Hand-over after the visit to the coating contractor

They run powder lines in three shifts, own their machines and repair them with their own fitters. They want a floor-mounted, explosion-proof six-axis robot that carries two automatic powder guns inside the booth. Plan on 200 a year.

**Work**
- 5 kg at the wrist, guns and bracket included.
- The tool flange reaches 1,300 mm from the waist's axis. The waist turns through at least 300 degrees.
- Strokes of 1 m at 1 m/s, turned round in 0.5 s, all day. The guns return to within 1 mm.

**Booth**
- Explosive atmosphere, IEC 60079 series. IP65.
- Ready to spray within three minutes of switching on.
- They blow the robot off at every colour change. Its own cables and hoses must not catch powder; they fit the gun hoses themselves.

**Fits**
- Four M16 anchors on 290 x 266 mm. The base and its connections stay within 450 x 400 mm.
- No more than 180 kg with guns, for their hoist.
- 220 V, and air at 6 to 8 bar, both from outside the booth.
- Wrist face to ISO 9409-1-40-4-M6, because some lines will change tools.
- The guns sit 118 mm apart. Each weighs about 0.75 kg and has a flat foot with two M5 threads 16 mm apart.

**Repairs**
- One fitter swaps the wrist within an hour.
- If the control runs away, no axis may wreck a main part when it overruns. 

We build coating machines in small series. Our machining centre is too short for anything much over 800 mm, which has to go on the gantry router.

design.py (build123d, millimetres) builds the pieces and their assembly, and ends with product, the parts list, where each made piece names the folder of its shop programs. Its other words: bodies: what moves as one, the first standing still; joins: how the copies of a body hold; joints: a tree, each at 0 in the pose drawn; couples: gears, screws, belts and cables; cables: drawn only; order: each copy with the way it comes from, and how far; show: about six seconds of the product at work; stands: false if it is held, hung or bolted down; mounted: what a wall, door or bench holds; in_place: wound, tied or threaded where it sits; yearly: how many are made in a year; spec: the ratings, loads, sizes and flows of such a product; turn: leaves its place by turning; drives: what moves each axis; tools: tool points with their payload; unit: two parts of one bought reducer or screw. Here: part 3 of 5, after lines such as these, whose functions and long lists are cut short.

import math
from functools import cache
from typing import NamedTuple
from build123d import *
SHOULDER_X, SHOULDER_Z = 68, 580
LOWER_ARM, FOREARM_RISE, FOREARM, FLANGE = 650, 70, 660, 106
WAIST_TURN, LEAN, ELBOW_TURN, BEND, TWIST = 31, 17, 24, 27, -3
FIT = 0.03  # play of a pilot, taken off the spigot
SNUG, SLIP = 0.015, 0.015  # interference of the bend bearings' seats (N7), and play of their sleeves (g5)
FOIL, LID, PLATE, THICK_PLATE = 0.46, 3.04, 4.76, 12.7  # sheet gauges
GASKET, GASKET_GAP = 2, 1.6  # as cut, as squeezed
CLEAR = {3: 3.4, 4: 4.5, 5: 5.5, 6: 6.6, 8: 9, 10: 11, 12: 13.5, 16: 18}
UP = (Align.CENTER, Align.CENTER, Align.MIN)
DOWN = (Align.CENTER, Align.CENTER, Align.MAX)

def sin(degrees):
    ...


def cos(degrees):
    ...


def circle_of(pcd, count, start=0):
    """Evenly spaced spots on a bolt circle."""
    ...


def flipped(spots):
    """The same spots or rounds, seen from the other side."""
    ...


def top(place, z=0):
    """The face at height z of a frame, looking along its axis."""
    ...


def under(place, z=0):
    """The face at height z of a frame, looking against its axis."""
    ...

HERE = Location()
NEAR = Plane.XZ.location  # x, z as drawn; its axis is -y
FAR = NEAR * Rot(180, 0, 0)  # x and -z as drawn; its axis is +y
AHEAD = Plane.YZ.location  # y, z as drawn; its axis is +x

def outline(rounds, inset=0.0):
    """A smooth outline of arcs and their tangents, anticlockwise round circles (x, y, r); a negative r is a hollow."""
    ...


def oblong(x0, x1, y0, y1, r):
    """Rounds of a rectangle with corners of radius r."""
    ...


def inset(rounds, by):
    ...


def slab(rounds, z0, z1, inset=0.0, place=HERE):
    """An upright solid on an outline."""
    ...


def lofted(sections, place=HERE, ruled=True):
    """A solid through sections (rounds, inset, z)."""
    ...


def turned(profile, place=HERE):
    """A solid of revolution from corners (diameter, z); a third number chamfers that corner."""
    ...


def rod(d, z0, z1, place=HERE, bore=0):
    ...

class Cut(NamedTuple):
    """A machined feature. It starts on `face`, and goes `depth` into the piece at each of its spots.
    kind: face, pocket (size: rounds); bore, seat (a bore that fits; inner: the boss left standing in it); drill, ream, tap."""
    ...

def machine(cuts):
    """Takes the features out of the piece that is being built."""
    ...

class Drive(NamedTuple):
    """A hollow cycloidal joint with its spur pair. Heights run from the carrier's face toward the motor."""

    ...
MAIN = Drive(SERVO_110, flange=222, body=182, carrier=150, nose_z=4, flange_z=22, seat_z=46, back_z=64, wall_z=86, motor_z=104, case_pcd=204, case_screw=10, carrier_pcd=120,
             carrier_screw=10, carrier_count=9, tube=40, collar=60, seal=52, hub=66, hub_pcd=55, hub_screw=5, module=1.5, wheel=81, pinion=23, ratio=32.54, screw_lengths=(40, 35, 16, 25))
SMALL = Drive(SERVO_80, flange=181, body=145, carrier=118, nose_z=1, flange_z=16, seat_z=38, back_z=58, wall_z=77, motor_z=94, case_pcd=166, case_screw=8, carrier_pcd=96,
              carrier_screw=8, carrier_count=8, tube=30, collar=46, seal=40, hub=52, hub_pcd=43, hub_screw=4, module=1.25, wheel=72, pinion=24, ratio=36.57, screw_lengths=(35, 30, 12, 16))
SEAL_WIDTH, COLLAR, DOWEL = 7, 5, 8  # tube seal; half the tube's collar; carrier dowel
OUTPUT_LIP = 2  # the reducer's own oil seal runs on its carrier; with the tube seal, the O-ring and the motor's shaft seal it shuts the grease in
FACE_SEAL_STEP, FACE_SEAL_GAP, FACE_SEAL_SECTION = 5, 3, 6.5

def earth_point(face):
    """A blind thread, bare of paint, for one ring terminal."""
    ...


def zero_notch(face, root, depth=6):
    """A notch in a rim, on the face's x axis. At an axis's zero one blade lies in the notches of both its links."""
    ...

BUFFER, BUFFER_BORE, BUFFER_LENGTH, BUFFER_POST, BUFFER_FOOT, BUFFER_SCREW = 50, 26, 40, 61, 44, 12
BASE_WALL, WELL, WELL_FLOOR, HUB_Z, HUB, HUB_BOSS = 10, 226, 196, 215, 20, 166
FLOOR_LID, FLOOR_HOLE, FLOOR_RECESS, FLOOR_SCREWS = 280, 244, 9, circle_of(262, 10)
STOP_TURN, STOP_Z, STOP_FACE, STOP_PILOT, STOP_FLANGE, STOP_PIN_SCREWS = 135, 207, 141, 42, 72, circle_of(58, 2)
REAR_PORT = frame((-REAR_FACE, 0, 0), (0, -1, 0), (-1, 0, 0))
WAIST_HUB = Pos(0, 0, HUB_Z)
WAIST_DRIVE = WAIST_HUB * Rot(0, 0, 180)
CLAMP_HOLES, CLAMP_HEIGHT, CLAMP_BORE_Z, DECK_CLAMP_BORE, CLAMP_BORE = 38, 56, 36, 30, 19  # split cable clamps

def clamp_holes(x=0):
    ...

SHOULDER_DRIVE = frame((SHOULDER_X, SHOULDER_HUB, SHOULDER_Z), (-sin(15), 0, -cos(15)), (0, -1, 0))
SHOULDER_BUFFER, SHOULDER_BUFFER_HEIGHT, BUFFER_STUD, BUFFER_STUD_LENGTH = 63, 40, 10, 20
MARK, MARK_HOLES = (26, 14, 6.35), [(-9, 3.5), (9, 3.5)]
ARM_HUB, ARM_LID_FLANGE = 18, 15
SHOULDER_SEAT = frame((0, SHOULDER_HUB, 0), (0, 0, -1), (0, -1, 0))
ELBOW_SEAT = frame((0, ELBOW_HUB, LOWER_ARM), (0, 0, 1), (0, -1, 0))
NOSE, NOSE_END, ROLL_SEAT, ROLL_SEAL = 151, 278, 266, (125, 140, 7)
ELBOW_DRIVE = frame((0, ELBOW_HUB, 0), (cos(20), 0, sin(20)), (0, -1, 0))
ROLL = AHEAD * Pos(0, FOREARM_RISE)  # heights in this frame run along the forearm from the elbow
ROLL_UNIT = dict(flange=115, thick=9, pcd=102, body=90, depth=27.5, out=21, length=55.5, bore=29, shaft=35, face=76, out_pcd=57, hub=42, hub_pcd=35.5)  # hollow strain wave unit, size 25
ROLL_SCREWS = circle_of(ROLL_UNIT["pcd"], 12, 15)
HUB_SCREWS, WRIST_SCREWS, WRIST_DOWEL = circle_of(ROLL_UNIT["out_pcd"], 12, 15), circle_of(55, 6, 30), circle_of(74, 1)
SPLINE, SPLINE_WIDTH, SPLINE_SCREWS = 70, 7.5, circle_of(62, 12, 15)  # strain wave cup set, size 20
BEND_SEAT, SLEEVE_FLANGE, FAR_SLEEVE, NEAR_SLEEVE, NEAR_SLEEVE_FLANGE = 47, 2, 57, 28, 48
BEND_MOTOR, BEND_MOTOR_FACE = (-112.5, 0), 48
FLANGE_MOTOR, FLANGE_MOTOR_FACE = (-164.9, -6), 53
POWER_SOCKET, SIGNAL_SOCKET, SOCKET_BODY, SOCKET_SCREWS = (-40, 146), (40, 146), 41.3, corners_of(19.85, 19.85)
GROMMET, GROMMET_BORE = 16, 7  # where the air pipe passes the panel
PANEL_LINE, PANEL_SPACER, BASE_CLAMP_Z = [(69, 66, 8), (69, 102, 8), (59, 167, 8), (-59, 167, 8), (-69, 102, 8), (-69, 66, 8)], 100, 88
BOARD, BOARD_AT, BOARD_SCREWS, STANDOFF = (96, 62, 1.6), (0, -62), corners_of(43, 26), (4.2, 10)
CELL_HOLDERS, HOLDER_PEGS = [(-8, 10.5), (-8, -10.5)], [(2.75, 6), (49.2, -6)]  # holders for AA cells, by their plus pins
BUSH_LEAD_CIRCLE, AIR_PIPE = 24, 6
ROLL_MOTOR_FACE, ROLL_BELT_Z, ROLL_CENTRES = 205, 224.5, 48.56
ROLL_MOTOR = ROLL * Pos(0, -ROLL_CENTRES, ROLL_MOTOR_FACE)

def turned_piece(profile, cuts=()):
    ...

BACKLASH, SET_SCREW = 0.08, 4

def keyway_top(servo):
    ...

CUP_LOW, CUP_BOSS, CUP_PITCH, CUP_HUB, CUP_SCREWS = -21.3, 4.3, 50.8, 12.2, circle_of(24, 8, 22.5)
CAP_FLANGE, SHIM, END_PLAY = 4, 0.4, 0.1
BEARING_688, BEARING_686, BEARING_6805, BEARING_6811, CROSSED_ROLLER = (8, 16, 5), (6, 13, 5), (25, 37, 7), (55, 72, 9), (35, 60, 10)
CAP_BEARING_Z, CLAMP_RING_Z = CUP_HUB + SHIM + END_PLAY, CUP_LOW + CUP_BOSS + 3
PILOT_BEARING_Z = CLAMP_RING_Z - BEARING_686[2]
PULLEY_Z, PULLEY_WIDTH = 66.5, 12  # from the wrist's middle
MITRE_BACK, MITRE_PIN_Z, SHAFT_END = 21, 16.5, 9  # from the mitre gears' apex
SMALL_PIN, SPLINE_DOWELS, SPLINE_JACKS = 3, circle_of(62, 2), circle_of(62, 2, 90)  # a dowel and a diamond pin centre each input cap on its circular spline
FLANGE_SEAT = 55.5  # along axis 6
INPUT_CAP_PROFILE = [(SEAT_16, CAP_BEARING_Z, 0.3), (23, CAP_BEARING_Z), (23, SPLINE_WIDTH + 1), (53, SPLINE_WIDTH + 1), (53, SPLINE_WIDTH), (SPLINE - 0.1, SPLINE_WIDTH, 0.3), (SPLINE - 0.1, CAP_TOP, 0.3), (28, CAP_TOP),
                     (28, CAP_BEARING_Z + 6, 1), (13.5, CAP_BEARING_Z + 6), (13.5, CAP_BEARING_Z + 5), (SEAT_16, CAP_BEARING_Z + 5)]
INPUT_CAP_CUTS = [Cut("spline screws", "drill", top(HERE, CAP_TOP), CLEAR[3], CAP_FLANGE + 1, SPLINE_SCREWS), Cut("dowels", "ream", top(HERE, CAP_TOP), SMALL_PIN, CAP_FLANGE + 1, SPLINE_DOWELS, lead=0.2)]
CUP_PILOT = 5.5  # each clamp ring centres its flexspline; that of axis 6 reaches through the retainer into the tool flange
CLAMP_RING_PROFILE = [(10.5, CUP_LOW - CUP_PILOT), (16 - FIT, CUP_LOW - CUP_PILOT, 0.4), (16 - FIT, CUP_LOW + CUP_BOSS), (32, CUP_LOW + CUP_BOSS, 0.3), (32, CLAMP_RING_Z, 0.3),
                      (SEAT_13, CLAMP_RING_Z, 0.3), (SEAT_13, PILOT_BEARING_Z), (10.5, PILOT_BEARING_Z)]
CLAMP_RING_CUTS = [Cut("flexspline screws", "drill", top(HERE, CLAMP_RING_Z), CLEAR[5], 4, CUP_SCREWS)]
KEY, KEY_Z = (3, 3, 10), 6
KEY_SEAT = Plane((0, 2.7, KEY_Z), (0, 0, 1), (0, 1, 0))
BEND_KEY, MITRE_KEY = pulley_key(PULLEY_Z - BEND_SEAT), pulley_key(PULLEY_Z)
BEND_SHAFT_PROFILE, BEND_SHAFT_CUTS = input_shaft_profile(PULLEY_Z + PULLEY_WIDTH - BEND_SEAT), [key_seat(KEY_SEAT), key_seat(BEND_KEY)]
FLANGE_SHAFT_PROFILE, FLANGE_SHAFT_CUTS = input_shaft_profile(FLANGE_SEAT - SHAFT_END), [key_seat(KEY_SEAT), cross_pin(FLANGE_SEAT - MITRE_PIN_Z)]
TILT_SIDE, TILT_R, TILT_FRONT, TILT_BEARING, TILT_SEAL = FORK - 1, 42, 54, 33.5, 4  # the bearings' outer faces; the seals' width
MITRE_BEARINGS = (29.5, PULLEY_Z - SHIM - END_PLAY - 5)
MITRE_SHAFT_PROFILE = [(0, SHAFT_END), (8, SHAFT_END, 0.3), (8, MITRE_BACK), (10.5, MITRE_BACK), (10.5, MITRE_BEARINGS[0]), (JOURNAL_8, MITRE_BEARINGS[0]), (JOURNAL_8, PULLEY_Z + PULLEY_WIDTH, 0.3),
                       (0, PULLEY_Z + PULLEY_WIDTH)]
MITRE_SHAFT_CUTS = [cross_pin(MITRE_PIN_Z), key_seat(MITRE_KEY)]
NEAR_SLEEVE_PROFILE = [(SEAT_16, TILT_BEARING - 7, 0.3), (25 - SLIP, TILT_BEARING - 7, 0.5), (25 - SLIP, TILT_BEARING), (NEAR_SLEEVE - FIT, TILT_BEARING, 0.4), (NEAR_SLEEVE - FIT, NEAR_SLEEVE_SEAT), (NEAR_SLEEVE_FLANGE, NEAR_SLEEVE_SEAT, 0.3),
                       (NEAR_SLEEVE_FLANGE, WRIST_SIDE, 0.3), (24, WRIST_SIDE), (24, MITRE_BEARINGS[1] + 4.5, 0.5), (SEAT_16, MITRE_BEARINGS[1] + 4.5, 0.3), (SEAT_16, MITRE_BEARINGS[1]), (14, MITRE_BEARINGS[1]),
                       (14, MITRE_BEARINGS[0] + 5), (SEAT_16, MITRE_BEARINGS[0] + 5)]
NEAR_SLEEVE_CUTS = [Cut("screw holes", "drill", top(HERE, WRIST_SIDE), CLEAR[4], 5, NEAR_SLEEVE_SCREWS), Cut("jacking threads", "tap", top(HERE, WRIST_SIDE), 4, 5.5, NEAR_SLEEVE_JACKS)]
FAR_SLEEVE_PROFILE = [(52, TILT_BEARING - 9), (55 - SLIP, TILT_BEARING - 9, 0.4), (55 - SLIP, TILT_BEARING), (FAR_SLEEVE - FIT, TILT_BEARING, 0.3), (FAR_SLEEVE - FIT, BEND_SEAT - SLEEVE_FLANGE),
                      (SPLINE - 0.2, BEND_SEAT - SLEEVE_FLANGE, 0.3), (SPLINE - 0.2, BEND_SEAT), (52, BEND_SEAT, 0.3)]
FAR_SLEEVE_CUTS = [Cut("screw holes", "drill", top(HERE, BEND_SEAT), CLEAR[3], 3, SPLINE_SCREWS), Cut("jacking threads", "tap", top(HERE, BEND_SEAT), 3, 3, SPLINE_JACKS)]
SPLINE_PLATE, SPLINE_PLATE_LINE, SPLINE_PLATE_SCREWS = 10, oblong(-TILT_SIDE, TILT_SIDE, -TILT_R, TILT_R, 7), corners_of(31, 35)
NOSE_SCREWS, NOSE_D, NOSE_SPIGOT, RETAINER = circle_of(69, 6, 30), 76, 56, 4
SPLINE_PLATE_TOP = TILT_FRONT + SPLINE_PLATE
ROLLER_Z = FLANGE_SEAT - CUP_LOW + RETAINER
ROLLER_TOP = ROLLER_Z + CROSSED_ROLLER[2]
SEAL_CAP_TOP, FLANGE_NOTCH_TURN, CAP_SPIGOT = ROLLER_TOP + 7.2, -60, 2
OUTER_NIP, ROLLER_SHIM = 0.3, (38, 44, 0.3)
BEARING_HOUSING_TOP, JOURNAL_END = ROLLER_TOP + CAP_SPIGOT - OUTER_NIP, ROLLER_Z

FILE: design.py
BEARING_HOUSING_PROFILE = [(52, SPLINE_PLATE_TOP - 1.8), (NOSE_SPIGOT - FIT, SPLINE_PLATE_TOP - 1.8, 0.3), (NOSE_SPIGOT - FIT, SPLINE_PLATE_TOP), (NOSE_D, SPLINE_PLATE_TOP, 0.5), (NOSE_D, BEARING_HOUSING_TOP, 0.8),
                           (CROSSED_ROLLER[1], BEARING_HOUSING_TOP, 0.3), (CROSSED_ROLLER[1], ROLLER_Z), (52, ROLLER_Z)]
BEARING_HOUSING_CUTS = [Cut("screw holes", "drill", top(HERE, BEARING_HOUSING_TOP), CLEAR[3], BEARING_HOUSING_TOP - SPLINE_PLATE_TOP + 1, NOSE_SCREWS)]
SEAL_CAP_PROFILE = [(51.5, ROLLER_TOP), (CROSSED_ROLLER[1] - FIT, ROLLER_TOP, 0.3), (CROSSED_ROLLER[1] - FIT, ROLLER_TOP + CAP_SPIGOT), (NOSE_D, ROLLER_TOP + CAP_SPIGOT, 0.8), (NOSE_D, SEAL_CAP_TOP, 0.5), (58, SEAL_CAP_TOP, 0.3),
                    (58, SEAL_CAP_TOP - TILT_SEAL), (51.5, SEAL_CAP_TOP - TILT_SEAL)]
SEAL_CAP_CUTS = [Cut("screw holes", "drill", top(HERE, SEAL_CAP_TOP), CLEAR[3], 6, NOSE_SCREWS), zero_notch(top(Rot(0, 0, FLANGE_NOTCH_TURN), SEAL_CAP_TOP), 31, 0.8)]
RETAINER_BACK, RETAINER_LIP = ROLLER_Z - RETAINER, ROLLER_Z - ROLLER_SHIM[2]
RETAINER_PROFILE = [(16, RETAINER_BACK, 0.3), (32, RETAINER_BACK), (32, RETAINER_BACK + 0.4), (ROLLER_SHIM[1], RETAINER_BACK + 0.4), (ROLLER_SHIM[1], RETAINER_LIP), (ROLLER_SHIM[0] - 0.2, RETAINER_LIP),
                    (ROLLER_SHIM[0] - 0.2, ROLLER_Z), (16, ROLLER_Z)]
RETAINER_CUTS = [Cut("screw holes", "drill", top(HERE, ROLLER_Z), CLEAR[5], RETAINER + 1, CUP_SCREWS)]
TOOL_SCREWS, TOOL_DOWEL, TOOL_RECESS = circle_of(40, 4), circle_of(40, 1, 45), 25  # ISO 9409-1-40-4-M6
TOOL_FLANGE_PROFILE = [(0, ROLLER_Z + 2.5), (16, ROLLER_Z + 2.5), (16, JOURNAL_END, 0.3), (CROSSED_ROLLER[0], JOURNAL_END, 0.3), (CROSSED_ROLLER[0], ROLLER_TOP), (42, ROLLER_TOP), (42, ROLLER_TOP + 1.2),
                       (50, ROLLER_TOP + 1.2, 1), (50, FLANGE, 0.5), (TOOL_RECESS, FLANGE, 0.5), (TOOL_RECESS, FLANGE - 6), (0, FLANGE - 6)]
TOOL_FLANGE_CUTS = [Cut("tool screws", "tap", top(HERE, FLANGE), 6, 9, TOOL_SCREWS), Cut("tool dowel", "ream", top(HERE, FLANGE), 6, 7, TOOL_DOWEL, lead=0.3),
                    Cut("flexspline screws", "tap", under(HERE, JOURNAL_END), 5, 10, CUP_SCREWS), zero_notch(top(Rot(0, 0, FLANGE_NOTCH_TURN), FLANGE), 24)]

# The guns' bracket
GUN_DIP, GUN_RISE, GUN_SPACING = 45, 217, 118
GUN_FLANGE_TOP, POST, POST_CORNER, POST_END = 130, 28.575, 4, 235.5
TENON, TENON_LENGTH = oblong(-12, 12, -12, 12, 4), 3
BAR_LINE, BAR_LENGTH = [(173, 156), (206, 156), (220, 170), (220, 176), (156, 176), (156, 173)], 224
BAR_TOP, BAR_UNDER = BAR_LINE[3][1], BAR_LINE[0][1]
GUN_SCREW_AT = (180, 196)
GUN_FLANGE_PROFILE = [(CLEAR[8], FLANGE + 8), (15, FLANGE + 8), (15, FLANGE - 4, 0.3), (TOOL_RECESS - FIT, FLANGE - 4, 0.5), (TOOL_RECESS - FIT, FLANGE), (60, FLANGE, 0.5), (60, FLANGE + 15, 1), (55, FLANGE + 15),
                      (55, GUN_FLANGE_TOP, 0.8), (CLEAR[8], GUN_FLANGE_TOP)]
GUN_FLANGE_CUTS = [Cut("post socket", "pocket", top(HERE, GUN_FLANGE_TOP), inset(TENON, -0.05), TENON_LENGTH + 0.5),
                   Cut("counterbores", "bore", top(HERE, GUN_FLANGE_TOP), 10.8, GUN_FLANGE_TOP - FLANGE - 9, TOOL_SCREWS),
                   Cut("screw holes", "drill", top(HERE, FLANGE + 9), CLEAR[6], 10, TOOL_SCREWS),
                   Cut("dowel", "ream", under(HERE, FLANGE), 6, 6, flipped(TOOL_DOWEL), lead=0.3)]
POST_AXIS = Rot(0, -GUN_DIP, 0) * AHEAD  # in the guns' frame
GUN_SCREWS = [(x, side * GUN_SPACING / 2) for side in (-1, 1) for x in GUN_SCREW_AT]
GUN_EARTH = under(Pos(190, 26) * Rot(0, 0, 90), BAR_UNDER).location
GUN_BAR_CUTS = [Cut("post slot", "pocket", under(POST_AXIS, POST_END), oblong(-POST / 2 - 0.1, POST / 2 + 0.1, -24, 24, 6.5)),
                Cut("post screw", "drill", under(POST_AXIS, POST_END), CLEAR[8], 20),
                Cut("post screw seat", "bore", top(POST_AXIS, POST_END + 9), 15),
                Cut("gun screws", "drill", under(HERE, BAR_UNDER), CLEAR[5], BAR_TOP - BAR_UNDER + 1, GUN_SCREWS),
                earth_point(GUN_EARTH)]
GUN_POST_CUTS = [Cut("screw", "tap", end, 8, 20) for end in (under(HERE, GUN_FLANGE_TOP - TENON_LENGTH), top(HERE, POST_END))]


def make_input_cap():
    return turned_piece(INPUT_CAP_PROFILE, INPUT_CAP_CUTS)


def make_clamp_ring():
    return turned_piece(CLAMP_RING_PROFILE, CLAMP_RING_CUTS)


def make_bend_shaft():
    return turned_piece(BEND_SHAFT_PROFILE, BEND_SHAFT_CUTS)


def make_flange_shaft():
    return turned_piece(FLANGE_SHAFT_PROFILE, FLANGE_SHAFT_CUTS)


def make_mitre_shaft():
    return turned_piece(MITRE_SHAFT_PROFILE, MITRE_SHAFT_CUTS)


def make_near_sleeve():
    return turned_piece(NEAR_SLEEVE_PROFILE, NEAR_SLEEVE_CUTS)


def make_far_sleeve():
    return turned_piece(FAR_SLEEVE_PROFILE, FAR_SLEEVE_CUTS)


def make_bearing_housing():
    return turned_piece(BEARING_HOUSING_PROFILE, BEARING_HOUSING_CUTS)


def make_seal_cap():
    return turned_piece(SEAL_CAP_PROFILE, SEAL_CAP_CUTS)


def make_retainer():
    return turned_piece(RETAINER_PROFILE, RETAINER_CUTS)


def make_tool_flange():
    return turned_piece(TOOL_FLANGE_PROFILE, TOOL_FLANGE_CUTS)


def make_gun_flange():
    return turned_piece(GUN_FLANGE_PROFILE, GUN_FLANGE_CUTS)


def make_gun_post():
    with BuildPart() as post:
        with BuildSketch(Plane.XY.offset(GUN_FLANGE_TOP)):
            RectangleRounded(POST, POST, POST_CORNER)
        extrude(amount=POST_END - GUN_FLANGE_TOP)
        add(slab(TENON, GUN_FLANGE_TOP - TENON_LENGTH, GUN_FLANGE_TOP))
        machine(GUN_POST_CUTS)
    return post.part


def make_gun_bar():
    with BuildPart() as bar:
        with BuildSketch(Plane.XZ):
            Polygon(*BAR_LINE, align=None)
        extrude(amount=BAR_LENGTH / 2, both=True)
        machine(GUN_BAR_CUTS)
    return bar.part


# ---------------------------------------------------------------- milled pieces
TILT_LINE = [(0, 0, TILT_R), (TILT_FRONT - 0.5, 0.5 - TILT_R, 0.5), (TILT_FRONT - 0.5, TILT_R - 0.5, 0.5)]
CUP_FACE = BEND_SEAT + CUP_LOW
TILT_CUTS = [
    Cut("far bearing seat", "seat", top(FAR, TILT_SIDE), BEARING_6811[1] - SNUG, TILT_SIDE - CUP_FACE, lead=0.5),
    Cut("far bearing shoulder", "seat", top(FAR, CUP_FACE), BEARING_6811[1] - SNUG, CUP_FACE - TILT_BEARING + BEARING_6811[2], inner=32),
    Cut("far bearing relief", "bore", top(FAR, TILT_BEARING - BEARING_6811[2]), 67, 1, inner=32),
    Cut("clamp ring pilot", "seat", top(FAR, CUP_FACE), 16, CUP_PILOT + 0.5, lead=0.3),
    zero_notch(top(FAR * Rot(0, 0, 90), TILT_SIDE), TILT_R - 1.5),
    Cut("flexspline screws", "tap", top(FAR, CUP_FACE), 5, 10, CUP_SCREWS),
    Cut("near bearing seat", "seat", top(NEAR, TILT_SIDE), BEARING_6805[1] - SNUG, TILT_SIDE - TILT_BEARING + BEARING_6805[2], lead=0.5),
    Cut("near bearing relief", "bore", top(NEAR, TILT_BEARING - BEARING_6805[2]), 33, 1),
    Cut("mitre gear room", "bore", top(NEAR, TILT_BEARING - BEARING_6805[2]), 26, 39),
    Cut("flange gear seat", "seat", top(AHEAD, TILT_FRONT), SPLINE, 14, lead=0.5),
    Cut("input cap room", "bore", top(AHEAD, TILT_FRONT - 14), 30, 5),
    Cut("mitre gear way", "bore", top(AHEAD, TILT_FRONT - 19), 25, 35),
    Cut("spline plate screws", "tap", top(AHEAD, TILT_FRONT), 4, 9.5, SPLINE_PLATE_SCREWS)]
SPLINE_PLATE_CUTS = [
    Cut("bearing housing pilot", "seat", top(HERE, SPLINE_PLATE_TOP), NOSE_SPIGOT, 2, lead=0.3),
    Cut("cup clearance", "bore", top(HERE, SPLINE_PLATE_TOP), 52, SPLINE_PLATE + 0.5),
    Cut("nose screws", "tap", top(HERE, SPLINE_PLATE_TOP), 3, SPLINE_PLATE + 1, NOSE_SCREWS),
    Cut("spline screws", "tap", top(HERE, SPLINE_PLATE_TOP), 3, SPLINE_PLATE + 1, SPLINE_SCREWS),
    Cut("corner screws", "drill", top(HERE, SPLINE_PLATE_TOP), CLEAR[4], SPLINE_PLATE + 1, SPLINE_PLATE_SCREWS),
    Cut("spline pilot", "seat", under(HERE, TILT_FRONT), SPLINE, FLANGE_SEAT - TILT_FRONT, lead=0.3)]
MARK_LINE = oblong(-MARK[0] / 2, MARK[0] / 2, -MARK[1] / 2, MARK[1] / 2, 2)
MARK_CUTS = [Cut("zero line", "pocket", top(HERE, MARK[2]), [(0, MARK[1] / 2 + 1, 1.1), (0, -MARK[1] / 2 - 1, 1.1)], 0.8), Cut("screw holes", "drill", top(HERE, MARK[2]), CLEAR[3], MARK[2] + 1, MARK_HOLES)]


def make_tilt_housing():
    with BuildPart() as housing:
        add(slab(TILT_LINE, -TILT_SIDE, TILT_SIDE, place=NEAR))
        machine(TILT_CUTS)
    return housing.part


def make_spline_plate():
    with BuildPart() as plate:
        add(slab(SPLINE_PLATE_LINE, TILT_FRONT, SPLINE_PLATE_TOP))
        machine(SPLINE_PLATE_CUTS)
    return plate.part


def make_zero_mark():
    with BuildPart() as mark:
        add(slab(MARK_LINE, 0, MARK[2]))
        machine(MARK_CUTS)
    return mark.part


def make_battery_board():
    with BuildPart() as board:
        with BuildSketch():
            Rectangle(*BOARD[:2])
            with Locations(*BOARD_SCREWS):
                Circle(1.6, mode=Mode.SUBTRACT)
            with Locations(*CELL_HOLDERS), Locations(*HOLDER_PEGS):
                Circle(1.32, mode=Mode.SUBTRACT)
        extrude(amount=BOARD[2])
    return board.part


# ---------------------------------------------------------------- bought units
BRAKE_AT, ENCODER_AT = 0.58, 0.8  # shares of a servo's length at which they begin


def plug_at(servo, encoder):
    """The middle of a servo's power or encoder plug, which stands on its +y side."""
    width = servo.side / 8 + 2
    return Vector(0, servo.plug - width / 3, -servo.length * ENCODER_AT - width / 2 if encoder else -servo.length * (BRAKE_AT + ENCODER_AT) / 2), width


def servo_stator(servo):
    head, end = 1.6 * servo.screw + 0.6, -servo.length * BRAKE_AT
    with BuildPart() as stator:
        for corner, length in ((servo.pcd / 2 + 0.9 * servo.screw, -servo.flange), (servo.pcd / 2 - head / 2 - 0.5, end)):
            with BuildSketch():
                Rectangle(servo.side, servo.side)
                Rectangle(2 * corner, 2 * corner, rotation=45, mode=Mode.INTERSECT)
            extrude(amount=length)
        add(turned([(0, 0), (servo.pilot - FIT, 0), (servo.pilot - FIT, 3, 0.5), (0, 3)]))
        winding, bore, neck = 0.8 * servo.side, 0.5 * servo.side, servo.shaft + 5.1
        add(turned([(0, end), (neck, end), (neck, end + 4), (winding, end + 4), (winding, end + 9), (bore, end + 9), (bore, -servo.flange - 7), (winding, -servo.flange - 7), (winding, -servo.flange - 2),
                    (neck, -servo.flange - 2), (neck, 3), (0, 3)]), mode=Mode.SUBTRACT)
        with Locations(*circle_of(servo.pcd, 4, 45)):
            Cylinder(CLEAR[servo.screw] / 2, servo.flange, align=DOWN, mode=Mode.SUBTRACT)
    return stator.part


def servo_rotor(servo):
    """Shaft, magnets, brake disc and code disc; the shaft has its key on +x."""
    brake, code, neck, magnets = -servo.length * BRAKE_AT, -servo.length * ENCODER_AT, servo.shaft + 5, 0.5 * servo.side - 1
    with BuildPart() as rotor:
        add(turned([(0, code - 6), (0.42 * servo.side, code - 6), (0.42 * servo.side, code - 4), (6, code - 4), (6, code + 1), (neck, code + 1), (neck, brake - 6), (0.62 * servo.side, brake - 6), (0.62 * servo.side, brake - 3),
                    (neck, brake - 3), (neck, brake + 9), (magnets, brake + 9), (magnets, -servo.flange - 7), (neck, -servo.flange - 7), (neck, 5), (servo.shaft, 5), (servo.shaft, servo.reach, 0.5), (0, servo.reach)]))
        with BuildSketch(Plane.YZ):
            with Locations((0, servo.reach / 2 + 2.5)):
                SlotOverall(servo.reach - 9, servo.key - 0.02, rotation=90)
        extrude(amount=keyway_top(servo) - 0.3)
    return rotor.part


def servo_brake(servo):
    z0, z1, neck = -servo.length * ENCODER_AT, -servo.length * BRAKE_AT, servo.shaft + 5.1
    with BuildPart() as brake:
        add(turned([(7, z0), (0.8 * servo.side, z0, 1), (0.8 * servo.side, z1), (neck, z1), (neck, z1 - 2.7), (0.66 * servo.side, z1 - 2.7), (0.66 * servo.side, z1 - 6.3), (neck, z1 - 6.3), (neck, z0 + 0.7), (7, z0 + 0.7)]))
        at, width = plug_at(servo, False)
        add(Pos(0, 0.34 * servo.side, at.Z) * Solid.make_box(1.4 * width, servo.plug - 0.34 * servo.side, width, Plane((-0.7 * width, 0, -width / 2))))
    return brake.part


def servo_encoder(servo):
    z0, z1 = -servo.length, -servo.length * ENCODER_AT
    with BuildPart() as encoder:
        add(turned([(0, z0), (0.6 * servo.side, z0, 2), (0.6 * servo.side, z1), (0.48 * servo.side, z1), (0.48 * servo.side, z1 - 8), (0, z1 - 8)]))
        at, width = plug_at(servo, True)
        add(Pos(0, 0.25 * servo.side, at.Z) * Solid.make_box(1.4 * width, servo.plug - 0.25 * servo.side, width, Plane((-0.7 * width, 0, -width / 2))))
    return encoder.part


O_RING, O_RING_Z = 2.5, 7  # cord; above the case's seat


def reducer_case(g):
    """The ring of a cycloidal reducer, with the races of its two angular contact bearings and the lip of its oil seal."""
    bore, back, pilot, groove, ball = g.carrier + 1, g.back_z - 1, g.body - FIT, g.seat_z + O_RING_Z, g.carrier / 25
    races = [(bore + d, z + dz) for z in (back - 1.6 * ball, 4 + 1.6 * ball) for d, dz in ((0, ball), (2 * ball, 0), (0, -ball))]
    lip = [(bore, g.nose_z + OUTPUT_LIP), (g.carrier + 0.1, g.nose_z + OUTPUT_LIP), (g.carrier + 0.1, g.nose_z)]
    with BuildPart() as case:
        add(turned([*lip, (g.body, g.nose_z, 1), (g.body, g.flange_z), (g.flange, g.flange_z, 1), (g.flange, g.seat_z, 1), (pilot, g.seat_z), (pilot, groove - 1.7), (g.body - 4, groove - 1.7), (g.body - 4, groove + 1.7),
                    (pilot, groove + 1.7), (pilot, back, 1), (bore, back), *races]))
        add([rod(CLEAR[g.case_screw], 0, g.seat_z, Pos(*spot)) for spot in g.case_holes], mode=Mode.SUBTRACT)
        add([rod(g.case_screw + 0.02, 0, g.seat_z, Pos(*spot)) for spot in circle_of(g.case_pcd, 2, STOP_TURN)], mode=Mode.SUBTRACT)  # pin holes
    return case.part


def carrier_thread(g):
    return 2 * g.carrier_screw


def input_race(g):
    """The ball bearing between a reducer's carrier and its hollow input shaft."""
    return [(0, g.back_z - 13), (8, g.back_z - 9), (0, g.back_z - 5)]


def reducer_carrier(g):
    """Output flange, crankshafts, the two cycloid discs and the hold flange, as one."""
    back, ball, mid = g.back_z - 1, g.carrier / 25, (g.back_z + 3) / 2
    rows = [[(g.carrier + d, z + dz) for d, dz in ((0, -ball), (2 * ball + 0.9, 0), (0, ball))] for z in (4 + 1.6 * ball, back - 1.6 * ball)]
    discs = [(g.carrier - d, z + dz) for z in (mid - 1.6 * ball, mid, mid + 1.6 * ball) for d, dz in ((0, -0.4), (14, -0.4), (14, 0.4), (0, 0.4))]
    with BuildPart() as carrier:
        add(turned([(g.tube + 1, COLLAR), (g.collar, COLLAR), (g.collar, 0, 0.5), (g.carrier, 0, 1), *rows[0], *discs, *rows[1], (g.carrier, back), (g.hub + 0.1, back),
                    *[(g.hub + 0.1 + d, z) for d, z in reversed(input_race(g))], (g.hub + 0.1, 14), (g.tube + 1, 14)]))
        add([rod(g.carrier_screw, 0, carrier_thread(g), Pos(*spot)) for spot in g.carrier_holes] + [rod(DOWEL + 0.03, 0, 11, Pos(*g.dowel[0])), rod(6, 0, mid, Pos(*g.drain[0]))], mode=Mode.SUBTRACT)
    return carrier.part


def o_ring(bore, cord=O_RING):
    return Solid.make_torus((bore + cord) / 2, cord / 2)


def reducer_input(g):
    end = g.back_z + 6
    with BuildPart() as shaft:
        add(turned([(g.tube + 2, 14.2), (g.hub, 14.2), *[(g.hub + d, z) for d, z in input_race(g)], (g.hub, end, 0.5), (g.tube + 2, end)]))
        add([rod(g.hub_screw, end - 2 * g.hub_screw, end, Pos(*spot)) for spot in circle_of(g.hub_pcd, 6)], mode=Mode.SUBTRACT)
    return shaft.part


ROLL_INPUT_END, ROLL_INPUT_SCREWS = ROLL_UNIT["out"] + 1 - ROLL_UNIT["length"], circle_of(ROLL_UNIT["hub_pcd"], 6)


def make_roll_reducer_housing():
    u = ROLL_UNIT
    with BuildPart() as case:
        add(turned([(u["shaft"] + 0.1, -u["depth"]), (u["body"] - FIT, -u["depth"], 0.8), (u["body"] - FIT, 0), (u["flange"], 0), (u["flange"], u["thick"], 0.5), (u["body"], u["thick"]), (u["body"], u["out"] - 1, 0.8),
                    (u["face"] + 0.1, u["out"] - 1), (u["face"] + 0.1, 2), (u["shaft"] + 0.1, 2)]))
        add([rod(CLEAR[4], 0, u["thick"], Pos(*spot)) for spot in ROLL_SCREWS], mode=Mode.SUBTRACT)
    return case.part


def make_roll_reducer_output():
    u = ROLL_UNIT
    with BuildPart() as disc:
        add(turned([(u["shaft"] + 0.9, 2.1), (u["face"] - FIT, 2.1, 0.5), (u["face"] - FIT, u["out"], 0.3), (u["shaft"] + 0.9, u["out"])]))
        add([rod(4, u["out"] - 6.5, u["out"], Pos(*spot)) for spot in HUB_SCREWS], mode=Mode.SUBTRACT)
    return disc.part


def make_roll_reducer_input():
    u = ROLL_UNIT
    with BuildPart() as shaft:
        add(turned([(u["bore"], ROLL_INPUT_END), (u["hub"], ROLL_INPUT_END, 0.3), (u["hub"], -u["depth"] - 0.2), (u["shaft"], -u["depth"] - 0.2), (u["shaft"], u["out"] + 1, 0.5), (u["bore"], u["out"] + 1)]))
        add([rod(3, ROLL_INPUT_END, ROLL_INPUT_END + 5, Pos(*spot)) for spot in ROLL_INPUT_SCREWS], mode=Mode.SUBTRACT)
    return shaft.part


def make_circular_spline():
    with BuildPart() as ring:
        add(turned([(1.002 * CUP_PITCH, 0), (SPLINE - FIT, 0, 0.4), (SPLINE - FIT, SPLINE_WIDTH, 0.4), (1.002 * CUP_PITCH, SPLINE_WIDTH)]))
        with Locations(*SPLINE_SCREWS):
            Hole(1.75)
        with Locations(*SPLINE_DOWELS):
            Hole(SMALL_PIN / 2 + 0.005)
    return ring.part


def make_flexspline():
    d, t, low = 0.993 * CUP_PITCH, 0.6, CUP_LOW
    with BuildPart() as cup:
        add(turned([(16, low), (32, low), (32, low + t / 2), (d - t, low + t / 2, 2), (d - t, -t), (d, 0), (d, SPLINE_WIDTH), (d - 3 * t, SPLINE_WIDTH), (d - 3 * t, low + 1.5 * t, 1.7), (32, low + 1.5 * t), (32, low + CUP_BOSS), (16, low + CUP_BOSS)]))
        with Locations(*CUP_SCREWS):
            Hole(CLEAR[5] / 2)
    return cup.part


def make_wave_generator():
    with BuildPart() as plug:
        add(turned([(9, 0), (0.95 * CUP_PITCH, 0), (0.95 * CUP_PITCH, SPLINE_WIDTH - 0.3), (44.5, SPLINE_WIDTH - 0.3), (44.5, 5), (39, 5), (39, SPLINE_WIDTH - 0.3), (20.9, SPLINE_WIDTH - 0.3), (20.9, CUP_HUB), (9, CUP_HUB)]))
        Box(KEY[0], 5.9, CUP_HUB, align=(Align.CENTER, Align.MIN, Align.MIN), mode=Mode.SUBTRACT)
    return plug.part


def bearing_ring(size, outer, crossed=False):
    """One ring of a ball or crossed roller bearing; the outer one carries the balls and seals."""
    bore, d, width = size
    part = (bore + d) / 2 if crossed else bore + 0.32 * (d - bore)
    track = [(part + gap, width / 2 + z) for gap, z in ((0, -0.25 * width), (0.14 * (d - bore) * (1 if crossed else -1), 0), (0, 0.25 * width))]
    if outer:
        return turned([(part + 0.06, 0.3), (bore + 0.72 * (d - bore), 0.3), (bore + 0.72 * (d - bore), 0), (d, 0, 0.2), (d, width, 0.2), (bore + 0.72 * (d - bore), width), (bore + 0.72 * (d - bore), width - 0.3),
                       (part + 0.06, width - 0.3), *[(x + 0.06, z) for x, z in reversed(track)]])
    return turned([(bore, 0, 0.2), (part, 0), *track, (part, width), (bore, width, 0.2)])

def lip_seal(shaft, d, width):
    """A rotary shaft seal, 0.2 over its seat as sold; its open side looks along +z."""
    h = d - shaft
    return turned([(shaft + 0.3 * h, 0), (d + 0.2, 0, 0.3), (d + 0.2, width, 0.3), (shaft + 0.75 * h, width), (shaft + 0.75 * h, 0.3 * width), (shaft + 0.42 * h, 0.3 * width), (shaft + 0.42 * h, 0.9 * width), (shaft + 0.15 * h, 0.9 * width),
                   (shaft - 0.3, 0.72 * width), (shaft + 0.25 * h, 0.3 * width)])


def face_seal(d):
    """A V-ring of type L, drawn as it is stretched onto its seat; the lip presses on the face across the gap."""
    rim, lip = d + 2 * FACE_SEAL_SECTION, FACE_SEAL_GAP + 0.3
    return turned([(d, -FACE_SEAL_STEP), (rim, -FACE_SEAL_STEP), (rim, -1.6), (d + 4, -0.3), (rim, lip - 1), (rim - 1, lip), (d, 0.8)])


# HTD 3M bears 11.2 N a mm of width: 101 N at the wrist, where the peaks pull 73 (bend) and 80 N (flange), and 168 N at the roll, where the peak pulls 122 N.
BELT_PITCH, WRIST_BELT_WIDTH, ROLL_BELT_WIDTH, BELT_BACK, BELT_LAND = 3, 9, 15, 0.8, 0.38
BELT_TOOTH = [(1.05, 0), (0.85, 0.55), (0.35, 1.14)]
WRIST_TEETH, ROLL_TEETH, ROLL_MOTOR_TEETH = 40, 48, 28
ROLL_PULLEY_WIDTH, ROLL_MOTOR_PULLEY_WIDTH, PULLEY_RIM, GRUB_LENGTH = ROLL_BELT_WIDTH + 1, ROLL_BELT_WIDTH + 3, 1, 5


def pitch_radius(teeth):
    return teeth * BELT_PITCH / (2 * math.pi)


def belt_run(n1, n2, centres):
    """The slope of a belt's runs, in radians, and their length."""
    slope = math.asin((pitch_radius(n1) - pitch_radius(n2)) / centres)
    return slope, centres * math.cos(slope)


def belt_phases(n1, n2, centres):
    """How far each pulley is turned for its grooves to take the belt's teeth."""
    slope, run = belt_run(n1, n2, centres)
    return [(90 - math.degrees(slope + (BELT_PITCH / 2 - s) / pitch_radius(n))) % (360 / n) for n, s in ((n1, 0), (n2, run))]


def belt(n1, n2, centres, width):
    """A toothed belt round a pulley on the origin and one at x = centres."""
    r1, r2, (a, run) = pitch_radius(n1), pitch_radius(n2), belt_run(n1, n2, centres)
    wrap = r2 * (math.pi - 2 * a)

    def at(s, h):
        if s < run:
            return (r1 + h) * math.sin(a) + s * math.cos(a), (r1 + h) * math.cos(a) - s * math.sin(a)
        if s < run + wrap:
            return centres + (r2 + h) * math.sin(a + (s - run) / r2), (r2 + h) * math.cos(a + (s - run) / r2)
        if s < 2 * run + wrap:
            return centres + (r2 + h) * math.sin(a) - (s - run - wrap) * math.cos(a), -(r2 + h) * math.cos(a) - (s - run - wrap) * math.sin(a)
        return (r1 + h) * math.sin(t := math.pi - a + (s - 2 * run - wrap) / r1), (r1 + h) * math.cos(t)

    count = round((2 * run + wrap + r1 * (math.pi + 2 * a)) / BELT_PITCH)
    tooth = [(-u, depth) for u, depth in BELT_TOOTH] + BELT_TOOTH[::-1]
    with BuildPart() as loop:
        with BuildSketch():
            add(Face(outline([(centres, 0, r2 + BELT_BACK), (0, 0, r1 + BELT_BACK)])))
            add(Face(Wire.make_polygon([at((k + 0.5) * BELT_PITCH + u, -BELT_LAND - depth) for k in range(count) for u, depth in tooth][::-1])), mode=Mode.SUBTRACT)
        extrude(amount=width / 2, both=True)
    return loop.part


def pulley_set_screw(bore, width):
    """The outer end of the set screw that keeps a keyed pulley from sliding."""
    return Plane((0, bore / 2 + GRUB_LENGTH, width / 2), (1, 0, 0), (0, 1, 0))


def pulley(teeth, width, flanges, shaft=None):
    """Only a motor's pulley has two flanges: the belt slides onto the other one from its open side. A pulley on a servo's size of shaft has its keyway on +x."""
    tip = pitch_radius(teeth) - BELT_LAND
    groove = [(-1.1, 0), (-0.9, 0.8), (-0.45, 1.28), (0.45, 1.28), (0.9, 0.8), (1.1, 0)]
    with BuildPart() as wheel_:
        with BuildSketch():
            Polygon(*[((tip - depth) * cos(a := 360 * k / teeth + math.degrees(u / tip)), (tip - depth) * sin(a)) for k in range(teeth) for u, depth in groove], align=None)
        extrude(amount=width)
        for z in (0, width - PULLEY_RIM)[:flanges]:
            add(rod(2 * tip + 4, z, z + PULLEY_RIM))
        if shaft:
            Hole(shaft.shaft / 2 + 0.01)
            Box(keyway_top(shaft), shaft.key, width, align=(Align.MIN, Align.CENTER, Align.MIN), mode=Mode.SUBTRACT)
            add(rod(SET_SCREW, -GRUB_LENGTH - 1, tip, pulley_set_screw(shaft.shaft, width).location), mode=Mode.SUBTRACT)
    return wheel_.part


def make_roll_pulley():
    with BuildPart() as wheel_:
        add(pulley(ROLL_TEETH, ROLL_PULLEY_WIDTH, 0))
        add(rod(47, ROLL_PULLEY_WIDTH, ROLL_PULLEY_WIDTH + 2, bore=ROLL_UNIT["hub"] + FIT))
        Hole(ROLL_UNIT["bore"] / 2)
        with Locations(*ROLL_INPUT_SCREWS):
            Hole(CLEAR[3] / 2)
    return wheel_.part


MITRE_TEETH, MITRE_HUB = 20, 16
MITRE_PIN = Plane((0, -MITRE_HUB / 2, MITRE_PIN_Z), (1, 0, 0), (0, 1, 0))


def make_mitre_gear():
    """Module 1; the pitch cone's apex is the origin."""
    pitch, small = MITRE_TEETH / 2, 0.68
    flank = [(-1.4, 0.95), (-0.55, 0.87), (0, 0.73), (0.5, 0.53), (1, 0.28)]  # height above the pitch cone, half the tooth's width
    heel = [Vector(pitch + h * cos(45), side * w, pitch - h * sin(45)) for side in (-1, 1) for h, w in flank[::-side]]
    tooth = Solid.make_loft([Wire.make_polygon([p * k for p in heel]) for k in (1, small)], True)
    root = (2 * (pitch - 1.25 * cos(45)), pitch + 1.25 * sin(45))
    with BuildPart() as gear:
        add(turned([(8.02, root[1] * small), (root[0] * small, root[1] * small), root, (MITRE_HUB, 12), (MITRE_HUB, MITRE_BACK, 0.3), (8.02, MITRE_BACK)]))
        add([Rot(0, 0, 360 * k / MITRE_TEETH) * tooth for k in range(MITRE_TEETH)])
        add(rod(SMALL_PIN + 0.01, -1, MITRE_HUB + 1, MITRE_PIN.location), mode=Mode.SUBTRACT)
    return gear.part


def make_key():
    with BuildPart() as key:
        with BuildSketch():
            SlotOverall(KEY[2], KEY[0])
        extrude(amount=KEY[1])
    return key.part


def clamp_half(bore, keep):
    """The saddle or the cap of a cable clamp, which closes on the taped bundle."""
    with BuildPart() as block:
        Box(16, CLAMP_HOLES + 14, CLAMP_HEIGHT, align=UP)
        split(bisect_by=Plane.XY.offset(CLAMP_BORE_Z), keep=keep)
        add(rod(bore, -9, 9, Pos(0, 0, CLAMP_BORE_Z) * AHEAD), mode=Mode.SUBTRACT)
        with Locations(*clamp_holes()):
            Hole(CLEAR[6] / 2)
    return block.part


SOCKET_FLANGE, SOCKET_BACK = 4, 34  # the flange with its gasket; the back shell with its cable grip


def make_socket():
    with BuildPart() as socket:
        with BuildSketch():
            RectangleRounded(50.8, 50.8, 5)
            with Locations(*SOCKET_SCREWS):
                Circle(3.7 / 2, mode=Mode.SUBTRACT)
        extrude(amount=SOCKET_FLANGE)
        add(turned([(0, -SOCKET_BACK), (SOCKET_BODY, -SOCKET_BACK, 1), (SOCKET_BODY, 1), (44.4, 1), (44.4, 22, 1), (39, 22), (39, 10), (0, 10)]))
        with Locations((0, 19, 10)):  # key
            Box(3, 3, 10, align=UP)
    return socket.part


PORT_THREAD = 12


def port_fitting(hexagon, d, outside, inside, bore, port):
    """A part that screws into a port of the rear plate, with its own sealing ring."""
    thread, core = port[0], port[0] - 1.2 * port[1]
    with BuildPart() as fitting:
        with BuildSketch():
            RegularPolygon(hexagon / 2, 6, major_radius=False)
        extrude(amount=5)
        add(turned([(0, -inside), (core, -inside, 0.5), (core, -PORT_THREAD), (thread, -PORT_THREAD), (thread, 1), (d, 1), (d, outside, 1), (0, outside)]))
        add(rod(bore, -inside, outside - (0 if d < 15 else 6)), mode=Mode.SUBTRACT)
    return fitting.part


SPACER_STUD, SPACER_THREAD = 6, 12


def make_panel_spacer():
    """From the rear plate's inner face inward."""
    with BuildPart() as spacer:
        with BuildSketch():
            RegularPolygon(5, 6, major_radius=False)
        extrude(amount=-PANEL_SPACER)
        add(turned([(0, 0), (6, 0), (6, SPACER_STUD, 0.6), (0, SPACER_STUD)]))
        add(rod(6, -PANEL_SPACER, SPACER_THREAD - PANEL_SPACER), mode=Mode.SUBTRACT)
    return spacer.part


# Each of the wrist's leads has a coupler of its own, so that no plug enters another's socket: its shell's diameter, the angle between its two keys, and its insert.
COUPLER_KINDS = {"Bend power coupler": (14, 45, "6 poles, earth first, 250 V 7 A"), "Bend encoder coupler": (12, 90, "6 poles, 50 V 2 A"),
                 "Flange power coupler": (14, 135, "6 poles, earth first, 250 V 7 A"), "Flange encoder coupler": (12, 155, "6 poles, 50 V 2 A")}
COUPLER_LENGTH, UNION, PIPE_BORE = 32, 12, 4
NOZZLE, NOZZLE_LENGTH, ORIFICE = 10, 13, 2.2


def make_coupler(name):
    """A push-pull plug in its socket. The lead's braid is clamped all round in each metal shell. The two keys are drawn on the outside, and the insulating sleeve is left off"""
    d, code, _ = COUPLER_KINDS[name]
    with BuildPart() as coupler:
        add(turned([(0, 0), (7, 0), (d - 2, 6), (d - 2, 13), (d, 13), (d, 19), (d - 2, 19), (d - 2, COUPLER_LENGTH - 6), (7, COUPLER_LENGTH), (0, COUPLER_LENGTH)]))
        with Locations(*(Rot(0, 0, turn) * Pos(d / 2 - 1, 0, 9) for turn in (0, code))):
            Box(1.5, 1.5, 4, align=UP)
    return coupler.part


def make_pipe_union():
    return turned([(PIPE_BORE, 0), (UNION, 0, 0.5), (UNION, 8), (9, 10), (9, COUPLER_LENGTH - 10), (UNION, COUPLER_LENGTH - 8), (UNION, COUPLER_LENGTH, 0.5), (PIPE_BORE, COUPLER_LENGTH)])


def make_purge_nozzle():
    """The restrictor on the air pipe's end, inside the wrist."""
    return turned([(AIR_PIPE, 0), (NOZZLE, 0, 0.5), (NOZZLE, 9), (7, 10), (7, NOZZLE_LENGTH, 0.5), (ORIFICE, NOZZLE_LENGTH), (ORIFICE, 10), (PIPE_BORE, 8), (AIR_PIPE, 8)])


def make_grommet():
    """Pushed in up to its flange; a bead springs out behind the panel."""
    flange, bead = GROMMET + 5, GROMMET + 1.2
    return turned([(GROMMET_BORE, -3, 0.5), (GROMMET - 1, -3), (bead, -0.6), (bead, 0), (GROMMET, 0), (GROMMET, PLATE), (flange, PLATE), (flange, PLATE + 2.5, 1), (GROMMET_BORE, PLATE + 2.5, 0.5)])


def make_buffer():
    """Drawn 0.4 under its post, as it is sold."""
    return turned([(BUFFER_BORE - 0.4, 0), (BUFFER, 0, 1), (BUFFER, BUFFER_LENGTH, 1), (BUFFER_BORE - 0.4, BUFFER_LENGTH)])


def make_shoulder_buffer():
    """Bonded to a steel plate with a stud; plate and stud are drawn as one with it"""
    return turned([(0, -BUFFER_STUD_LENGTH), (BUFFER_STUD, -BUFFER_STUD_LENGTH, 0.6), (BUFFER_STUD, 0), (SHOULDER_BUFFER, 0), (SHOULDER_BUFFER, SHOULDER_BUFFER_HEIGHT, 2), (0, SHOULDER_BUFFER_HEIGHT)])


def make_ring_terminal():
    with BuildPart() as terminal:
        add(rod(9.5, 0, 0.8, bore=5.3))
        with Locations((9, 0, 0)):
            Box(10, 4, 0.8, align=UP)
        with Locations((13, 0, 0)):
            Box(8, 4, 4, align=UP)
    return terminal.part


STANDOFF_THREAD = 4
TOOTHED_WASHERS = {4: (8, 0.5), 5: (9.2, 0.6), 6: (11, 0.7)}  # DIN 6798 A, pressed flat; their teeth are not drawn


def make_standoff():
    """Blind, so that no air passes; its head is clinched flush into the plate"""
    d, length = STANDOFF
    return turned([(0, 0), (d, 0), (d, length), (3, length), (3, length - STANDOFF_THREAD), (0, length - STANDOFF_THREAD)])


# A diamond pin's head is 0.04 under its size, and bears on two lands a quarter of that size wide. They stand across the line to the round dowel, so the holes' distance may be 0.08 off.
DIAMOND_SHANKS, DIAMOND_PLAY, DIAMOND_FLANK = {SMALL_PIN: CAP_FLANGE, DOWEL: 10}, 0.04, 30
DIAMOND_PRESS = {SMALL_PIN: 0.01, DOWEL: 0.02}  # the shanks are ground to p6, for reamed holes in aluminium


def diamond_pin(size, length):
    """The round shank is pressed in; the lands of the head lie on y."""
    shank, pressed, head, land = DIAMOND_SHANKS[size], size + DIAMOND_PRESS[size], size - DIAMOND_PLAY, size / 4
    slope = math.tan(math.radians(DIAMOND_FLANK))
    apex = math.sqrt(head**2 - land**2) / 2 + land / 2 / slope
    with BuildPart() as pin:
        add(turned([(0, 0), (pressed, 0, 0.1 * size), (pressed, shank), (head, shank), (head, length, 0.1 * size), (0, length)]))
        with BuildSketch(Plane.XY.offset(shank)):
            Circle(size)
            Polygon((apex * slope, 0), (0, apex), (-apex * slope, 0), (0, -apex), align=None, mode=Mode.SUBTRACT)
        extrude(amount=length - shank, mode=Mode.SUBTRACT)
    return pin.part


@cache
def screw(standard, size, length):
    """A cap, button head or set screw with its hexagon socket; a dowel or diamond pin; a toothed washer."""
    if standard == "diamond":
        return diamond_pin(size, length)
    if standard == "DIN6798":
        return rod(TOOTHED_WASHERS[size][0], 0, length, bore=size + 0.3)
    if standard == "ISO2338":
        return turned([(0, 0), (size, 0, 0.1 * size), (size, length, 0.1 * size), (0, length)])
    if standard == "ISO4026":
        head, high, key = [(size, 0)], 0, size / 2
    elif standard == "ISO7380":
        d, high, key = {4: (7.6, 2.2, 2.5), 5: (9.5, 2.75, 3), 6: (10.5, 3.3, 4)}[size]
        head = [(size, 0), (d, 0), (d, 0.15 * high), (0.88 * d, 0.45 * high), (0.68 * d, 0.8 * high), (0.45 * d, high)]
    else:
        d, key = {3: (5.5, 2.5), 4: (7, 3), 5: (8.5, 4), 6: (10, 5), 8: (13, 6), 10: (16, 8), 12: (18, 10)}[size]
        head, high = [(size, 0), (d, 0), (d, size, 0.09 * size)], size
    with BuildPart() as fastener:
        add(turned([(0, -length), (size, -length, min(0.12 * size, 0.6)), *head, (0, high)]))
        with BuildSketch(Plane.XY.offset(high)):
            RegularPolygon(key / 2, 6, major_radius=False)
        extrude(amount=-0.45 * size, mode=Mode.SUBTRACT)
    return fastener.part


# ---------------------------------------------------------------- the powder gun, bought complete; drawn along z, with y up
GUN_NIPPLE, GUN_COLLAR, GUN_BLOCK, GUN_BARREL, GUN_NUT, GUN_NUT_END, GUN_TIP = 122, 148, 162, 203, 502, 600, 609
GUN_D, POWDER_TUBE, POWDER_BORE = 32, 14, 10
GUN_BELLY = [(206, -9, 6), (214, -15, 11), (226, -20, 13.8), (242, -23, 15), (452, -23, 15), (470, -21.5, 14.2), (486, -17.5, 12), (498, -11, 7)]  # z, y, radius
CASCADE = (20, 246, 448, -23)  # diameter, ends, y
GUN_FOOT = Plane((0, BAR_TOP - GUN_RISE, 0), (0, 0, 1), (0, -1, 0))
GUN_FOOT_SCREWS = [(z, 0) for z in GUN_SCREW_AT]


def make_gun_block():
    with BuildPart() as block:
        add(turned([(0, GUN_COLLAR), (23, GUN_COLLAR, 1), (23, GUN_BLOCK - 5), (19, GUN_BLOCK - 5), (19, GUN_BLOCK), (35, GUN_BLOCK, 1.5), (35, GUN_BARREL), (0, GUN_BARREL)]))
        add(slab(oblong(-16, 16, BAR_TOP - GUN_RISE, 0, 2), GUN_BLOCK + 2, GUN_BARREL - 1))
        add(rod(12, GUN_BLOCK - 6, GUN_BLOCK + 2, Pos(0, -24), bore=9))  # socket for the gun's lead
        add(rod(POWDER_TUBE, GUN_NIPPLE, GUN_NUT), mode=Mode.SUBTRACT)
        add([rod(5, -12, 0, GUN_FOOT.location * Pos(*spot)) for spot in GUN_FOOT_SCREWS], mode=Mode.SUBTRACT)
    return block.part


def make_gun_body():
    d, z0, z1, y = CASCADE
    with BuildPart() as body:
        add(turned([(0, GUN_BARREL), (GUN_D, GUN_BARREL), (GUN_D, GUN_NUT - 8), (GUN_D - 2, GUN_NUT), (22, GUN_NUT), (22, GUN_NUT + 20), (0, GUN_NUT + 20)]))
        add(lofted([([(0, drop, r)], 0, z) for z, drop, r in GUN_BELLY]))
        add(rod(POWDER_TUBE, GUN_NIPPLE, GUN_NUT_END), mode=Mode.SUBTRACT)
        add(rod(d, z0, z1, Pos(0, y)), mode=Mode.SUBTRACT)
        add(rod(3, GUN_BARREL, z0 + 1, Pos(0, -13)), mode=Mode.SUBTRACT)
    return body.part


def make_gun_cascade():
    d, z0, z1, y = CASCADE
    return rod(d, z0, z1, Pos(0, y))


def make_gun_powder_tube():
    return turned([(POWDER_BORE, GUN_NIPPLE), (12, GUN_NIPPLE), (POWDER_TUBE, GUN_NIPPLE + 4), (12.5, GUN_NIPPLE + 4), (12.5, GUN_COLLAR - 4), (POWDER_TUBE, GUN_COLLAR - 2), (POWDER_TUBE, GUN_NUT + 20), (POWDER_BORE, GUN_NUT + 20)])


def make_gun_nut():
    return turned([(22, GUN_NUT), (30, GUN_NUT), (30, GUN_NUT + 30), (29, GUN_NUT + 52), (25.5, GUN_NUT + 74), (18, GUN_NUT_END), (POWDER_TUBE, GUN_NUT_END), (POWDER_TUBE, GUN_NUT + 60), (22, GUN_NUT + 52)])


def make_gun_nozzle():
    """The flat jet nozzle, with the electrode on its wedge."""
    with BuildPart() as nozzle:
        add(turned([(POWDER_BORE, GUN_NUT + 20), (22, GUN_NUT + 20), (22, GUN_NUT + 52), (POWDER_TUBE, GUN_NUT + 60), (POWDER_TUBE, GUN_TIP, 2), (0, GUN_TIP), (0, GUN_TIP - 2), (POWDER_BORE, GUN_TIP - 6)]))
        with Locations((0, 0, GUN_TIP)):
            Box(POWDER_TUBE, 2.5, 7, align=DOWN, mode=Mode.SUBTRACT)
        with Locations((0, 0, GUN_NUT + 30)):
            Box(2, POWDER_BORE + 1, 14, align=UP)
            Cylinder(0.8, GUN_TIP - GUN_NUT - 31, align=UP)
    return nozzle.part


# ---------------------------------------------------------------- where the links and drives stand
BASE = Rot(0, 0, -WAIST_TURN)
ARM = Pos(SHOULDER_X, 0, SHOULDER_Z) * Rot(0, -LEAN, 0)
ELBOW = ARM * Pos(0, 0, LOWER_ARM) * Rot(0, ELBOW_TURN, 0)
WRIST = ELBOW * Pos(FOREARM, 0, FOREARM_RISE)
TILT = WRIST * Rot(0, -BEND, 0)
TOOL = TILT * Rot(TWIST, 0, 0)
GUNS = TOOL * Rot(0, GUN_DIP, 0)
GUN_PLACES = [GUNS * Pos(0, side * GUN_SPACING / 2, GUN_RISE) * AHEAD for side in (-1, 1)]
ON_GASKET, IN_GAP = Pos(0, 0, GASKET_GAP), Pos(0, 0, (GASKET_GAP - GASKET) / 2)
OVER = Rot(180, 0, 0)


class Joint(NamedTuple):
    """One of the three main joints: the frames of its reducer's case and carrier, and the bodies and castings that carry them."""

    name: str
    size: str
    number: int
    g: Drive
    case: Location
    carrier: Location
    case_body: str
    carrier_body: str
    housing: str
    link: str
    hub: int
    plug_turn: int

    def copies(self, *pieces):
        return [f"{self.size} {piece}-{self.number}" for piece in pieces]

    @property
    def motor(self):
        return self.case * Pos(self.g.offset, 0, self.g.motor_z) * OVER * Rot(0, 0, self.plug_turn)

    @property
    def rotor(self):
        pitch = 360 / self.g.pinion
        return self.motor * Rot(0, 0, (180 - self.plug_turn + pitch / 2) % pitch)  # a gap of the pinion faces the wheel

    @property
    def o_ring(self):
        return self.case * Pos(0, 0, self.g.seat_z + O_RING_Z)

    @property
    def seal(self):
        return self.case * Pos(0, 0, self.g.wall_z + SEAL_WIDTH) * OVER


J1 = Joint("waist", "Main", 1, MAIN, WAIST_DRIVE, BASE * WAIST_HUB, "turret", "base", "Waist housing-1", "Base-1", HUB, 180)
J2 = Joint("shoulder", "Main", 2, MAIN, SHOULDER_DRIVE, ARM * SHOULDER_SEAT, "turret", "lower arm", "Turret-1", "Lower arm-1", ARM_HUB, -90)
J3 = Joint("elbow", "Elbow", 1, SMALL, ELBOW * ELBOW_DRIVE, ARM * ELBOW_SEAT, "elbow housing", "lower arm", "Elbow housing-1", "Lower arm-1", ARM_HUB, 90)


def belt_drive(middle, motor, n1, n2, widths=(PULLEY_WIDTH, PULLEY_WIDTH)):
    """The frames of a belt, its driven pulley and the motor's pulley; `middle` lies on the driven axis, in the belt's plane."""
    centres, place = math.hypot(*motor), middle * Rot(0, 0, math.degrees(math.atan2(motor[1], motor[0])))
    return place, *(place * Pos(x, 0, -width / 2) * Rot(0, 0, turn) for x, width, turn in zip((0, centres), widths, belt_phases(n1, n2, centres)))


BELT_Y, KEY_TURN = PULLEY_Z + PULLEY_WIDTH / 2, Rot(0, 0, -90)
ROLL_BELT, ROLL_PULLEY, ROLL_MOTOR_PULLEY = belt_drive(ELBOW * ROLL * Pos(0, 0, ROLL_BELT_Z), (0, -ROLL_CENTRES), ROLL_TEETH, ROLL_MOTOR_TEETH, (ROLL_PULLEY_WIDTH, ROLL_MOTOR_PULLEY_WIDTH))
BEND_BELT, BEND_PULLEY, BEND_MOTOR_PULLEY = belt_drive(WRIST * FAR * Pos(0, 0, BELT_Y), BEND_MOTOR, WRIST_TEETH, WRIST_TEETH)
FLANGE_BELT, MITRE_PULLEY, FLANGE_MOTOR_PULLEY = belt_drive(WRIST * NEAR * Pos(0, 0, BELT_Y), FLANGE_MOTOR, WRIST_TEETH, WRIST_TEETH)
ROLL_CASE, ROLL_INPUT = ELBOW * ROLL * Pos(0, 0, ROLL_SEAT), ROLL_PULLEY * Pos(0, 0, ROLL_PULLEY_WIDTH - ROLL_INPUT_END)
ROLL_STATOR, ROLL_ROTOR = ELBOW * ROLL_MOTOR, ROLL_MOTOR_PULLEY * Pos(0, 0, ROLL_MOTOR_FACE - ROLL_BELT_Z + ROLL_MOTOR_PULLEY_WIDTH / 2)
BEND_STATOR, BEND_ROTOR = WRIST * FAR * Pos(*BEND_MOTOR, BEND_MOTOR_FACE) * Rot(0, 0, 180), BEND_MOTOR_PULLEY * Pos(0, 0, BEND_MOTOR_FACE - PULLEY_Z)
FLANGE_STATOR, FLANGE_ROTOR = WRIST * NEAR * Pos(*FLANGE_MOTOR, FLANGE_MOTOR_FACE), FLANGE_MOTOR_PULLEY * Pos(0, 0, FLANGE_MOTOR_FACE - PULLEY_Z)
MITRE_SHAFT = MITRE_PULLEY * Pos(0, 0, -PULLEY_Z) * KEY_TURN
MITRE_DRIVEN = TILT * AHEAD * Rot(0, 0, 180 / MITRE_TEETH - ((TILT * NEAR).inverse() * MITRE_SHAFT).orientation.Z)
# The two wrist gears: where their circular splines, flexsplines and input shafts stand.
FLANGE_GEAR = Pos(0, 0, FLANGE_SEAT) * Rot(0, 180, 0)
SPLINES = [WRIST * FAR * Pos(0, 0, BEND_SEAT), TILT * AHEAD * FLANGE_GEAR]
CUPS = [TILT * FAR * Pos(0, 0, BEND_SEAT), TOOL * AHEAD * FLANGE_GEAR]
INPUTS = [BEND_PULLEY * Pos(0, 0, BEND_SEAT - PULLEY_Z) * KEY_TURN, MITRE_DRIVEN * FLANGE_GEAR]
KEYS = [*(place * KEY_SEAT.location for place in INPUTS), INPUTS[0] * BEND_KEY.location, MITRE_SHAFT * MITRE_KEY.location]
INPUT_BEARINGS = [place * Pos(0, 0, CAP_BEARING_Z) for place in SPLINES] + [WRIST * NEAR * Pos(0, 0, y) for y in MITRE_BEARINGS]
PILOT_BEARINGS = [place * Pos(0, 0, PILOT_BEARING_Z) for place in CUPS]
FAR_BEARING, NEAR_BEARING = TILT * FAR * Pos(0, 0, TILT_BEARING - BEARING_6811[2]), TILT * NEAR * Pos(0, 0, TILT_BEARING - BEARING_6805[2])

REAR_PLATE, BOTTOM_FACE = BASE * REAR_PORT * ON_GASKET, BASE * Pos(0, 0, FLOOR_RECESS) * OVER
GLAND_FACE = REAR_PLATE * Pos(0, 0, THICK_PLATE)
BOTTOM_PLATE = BASE * Pos(0, 0, FLOOR_RECESS - GASKET_GAP - LID)
BATTERY_BOARD = BOTTOM_PLATE * Pos(*BOARD_AT, STANDOFF[1])
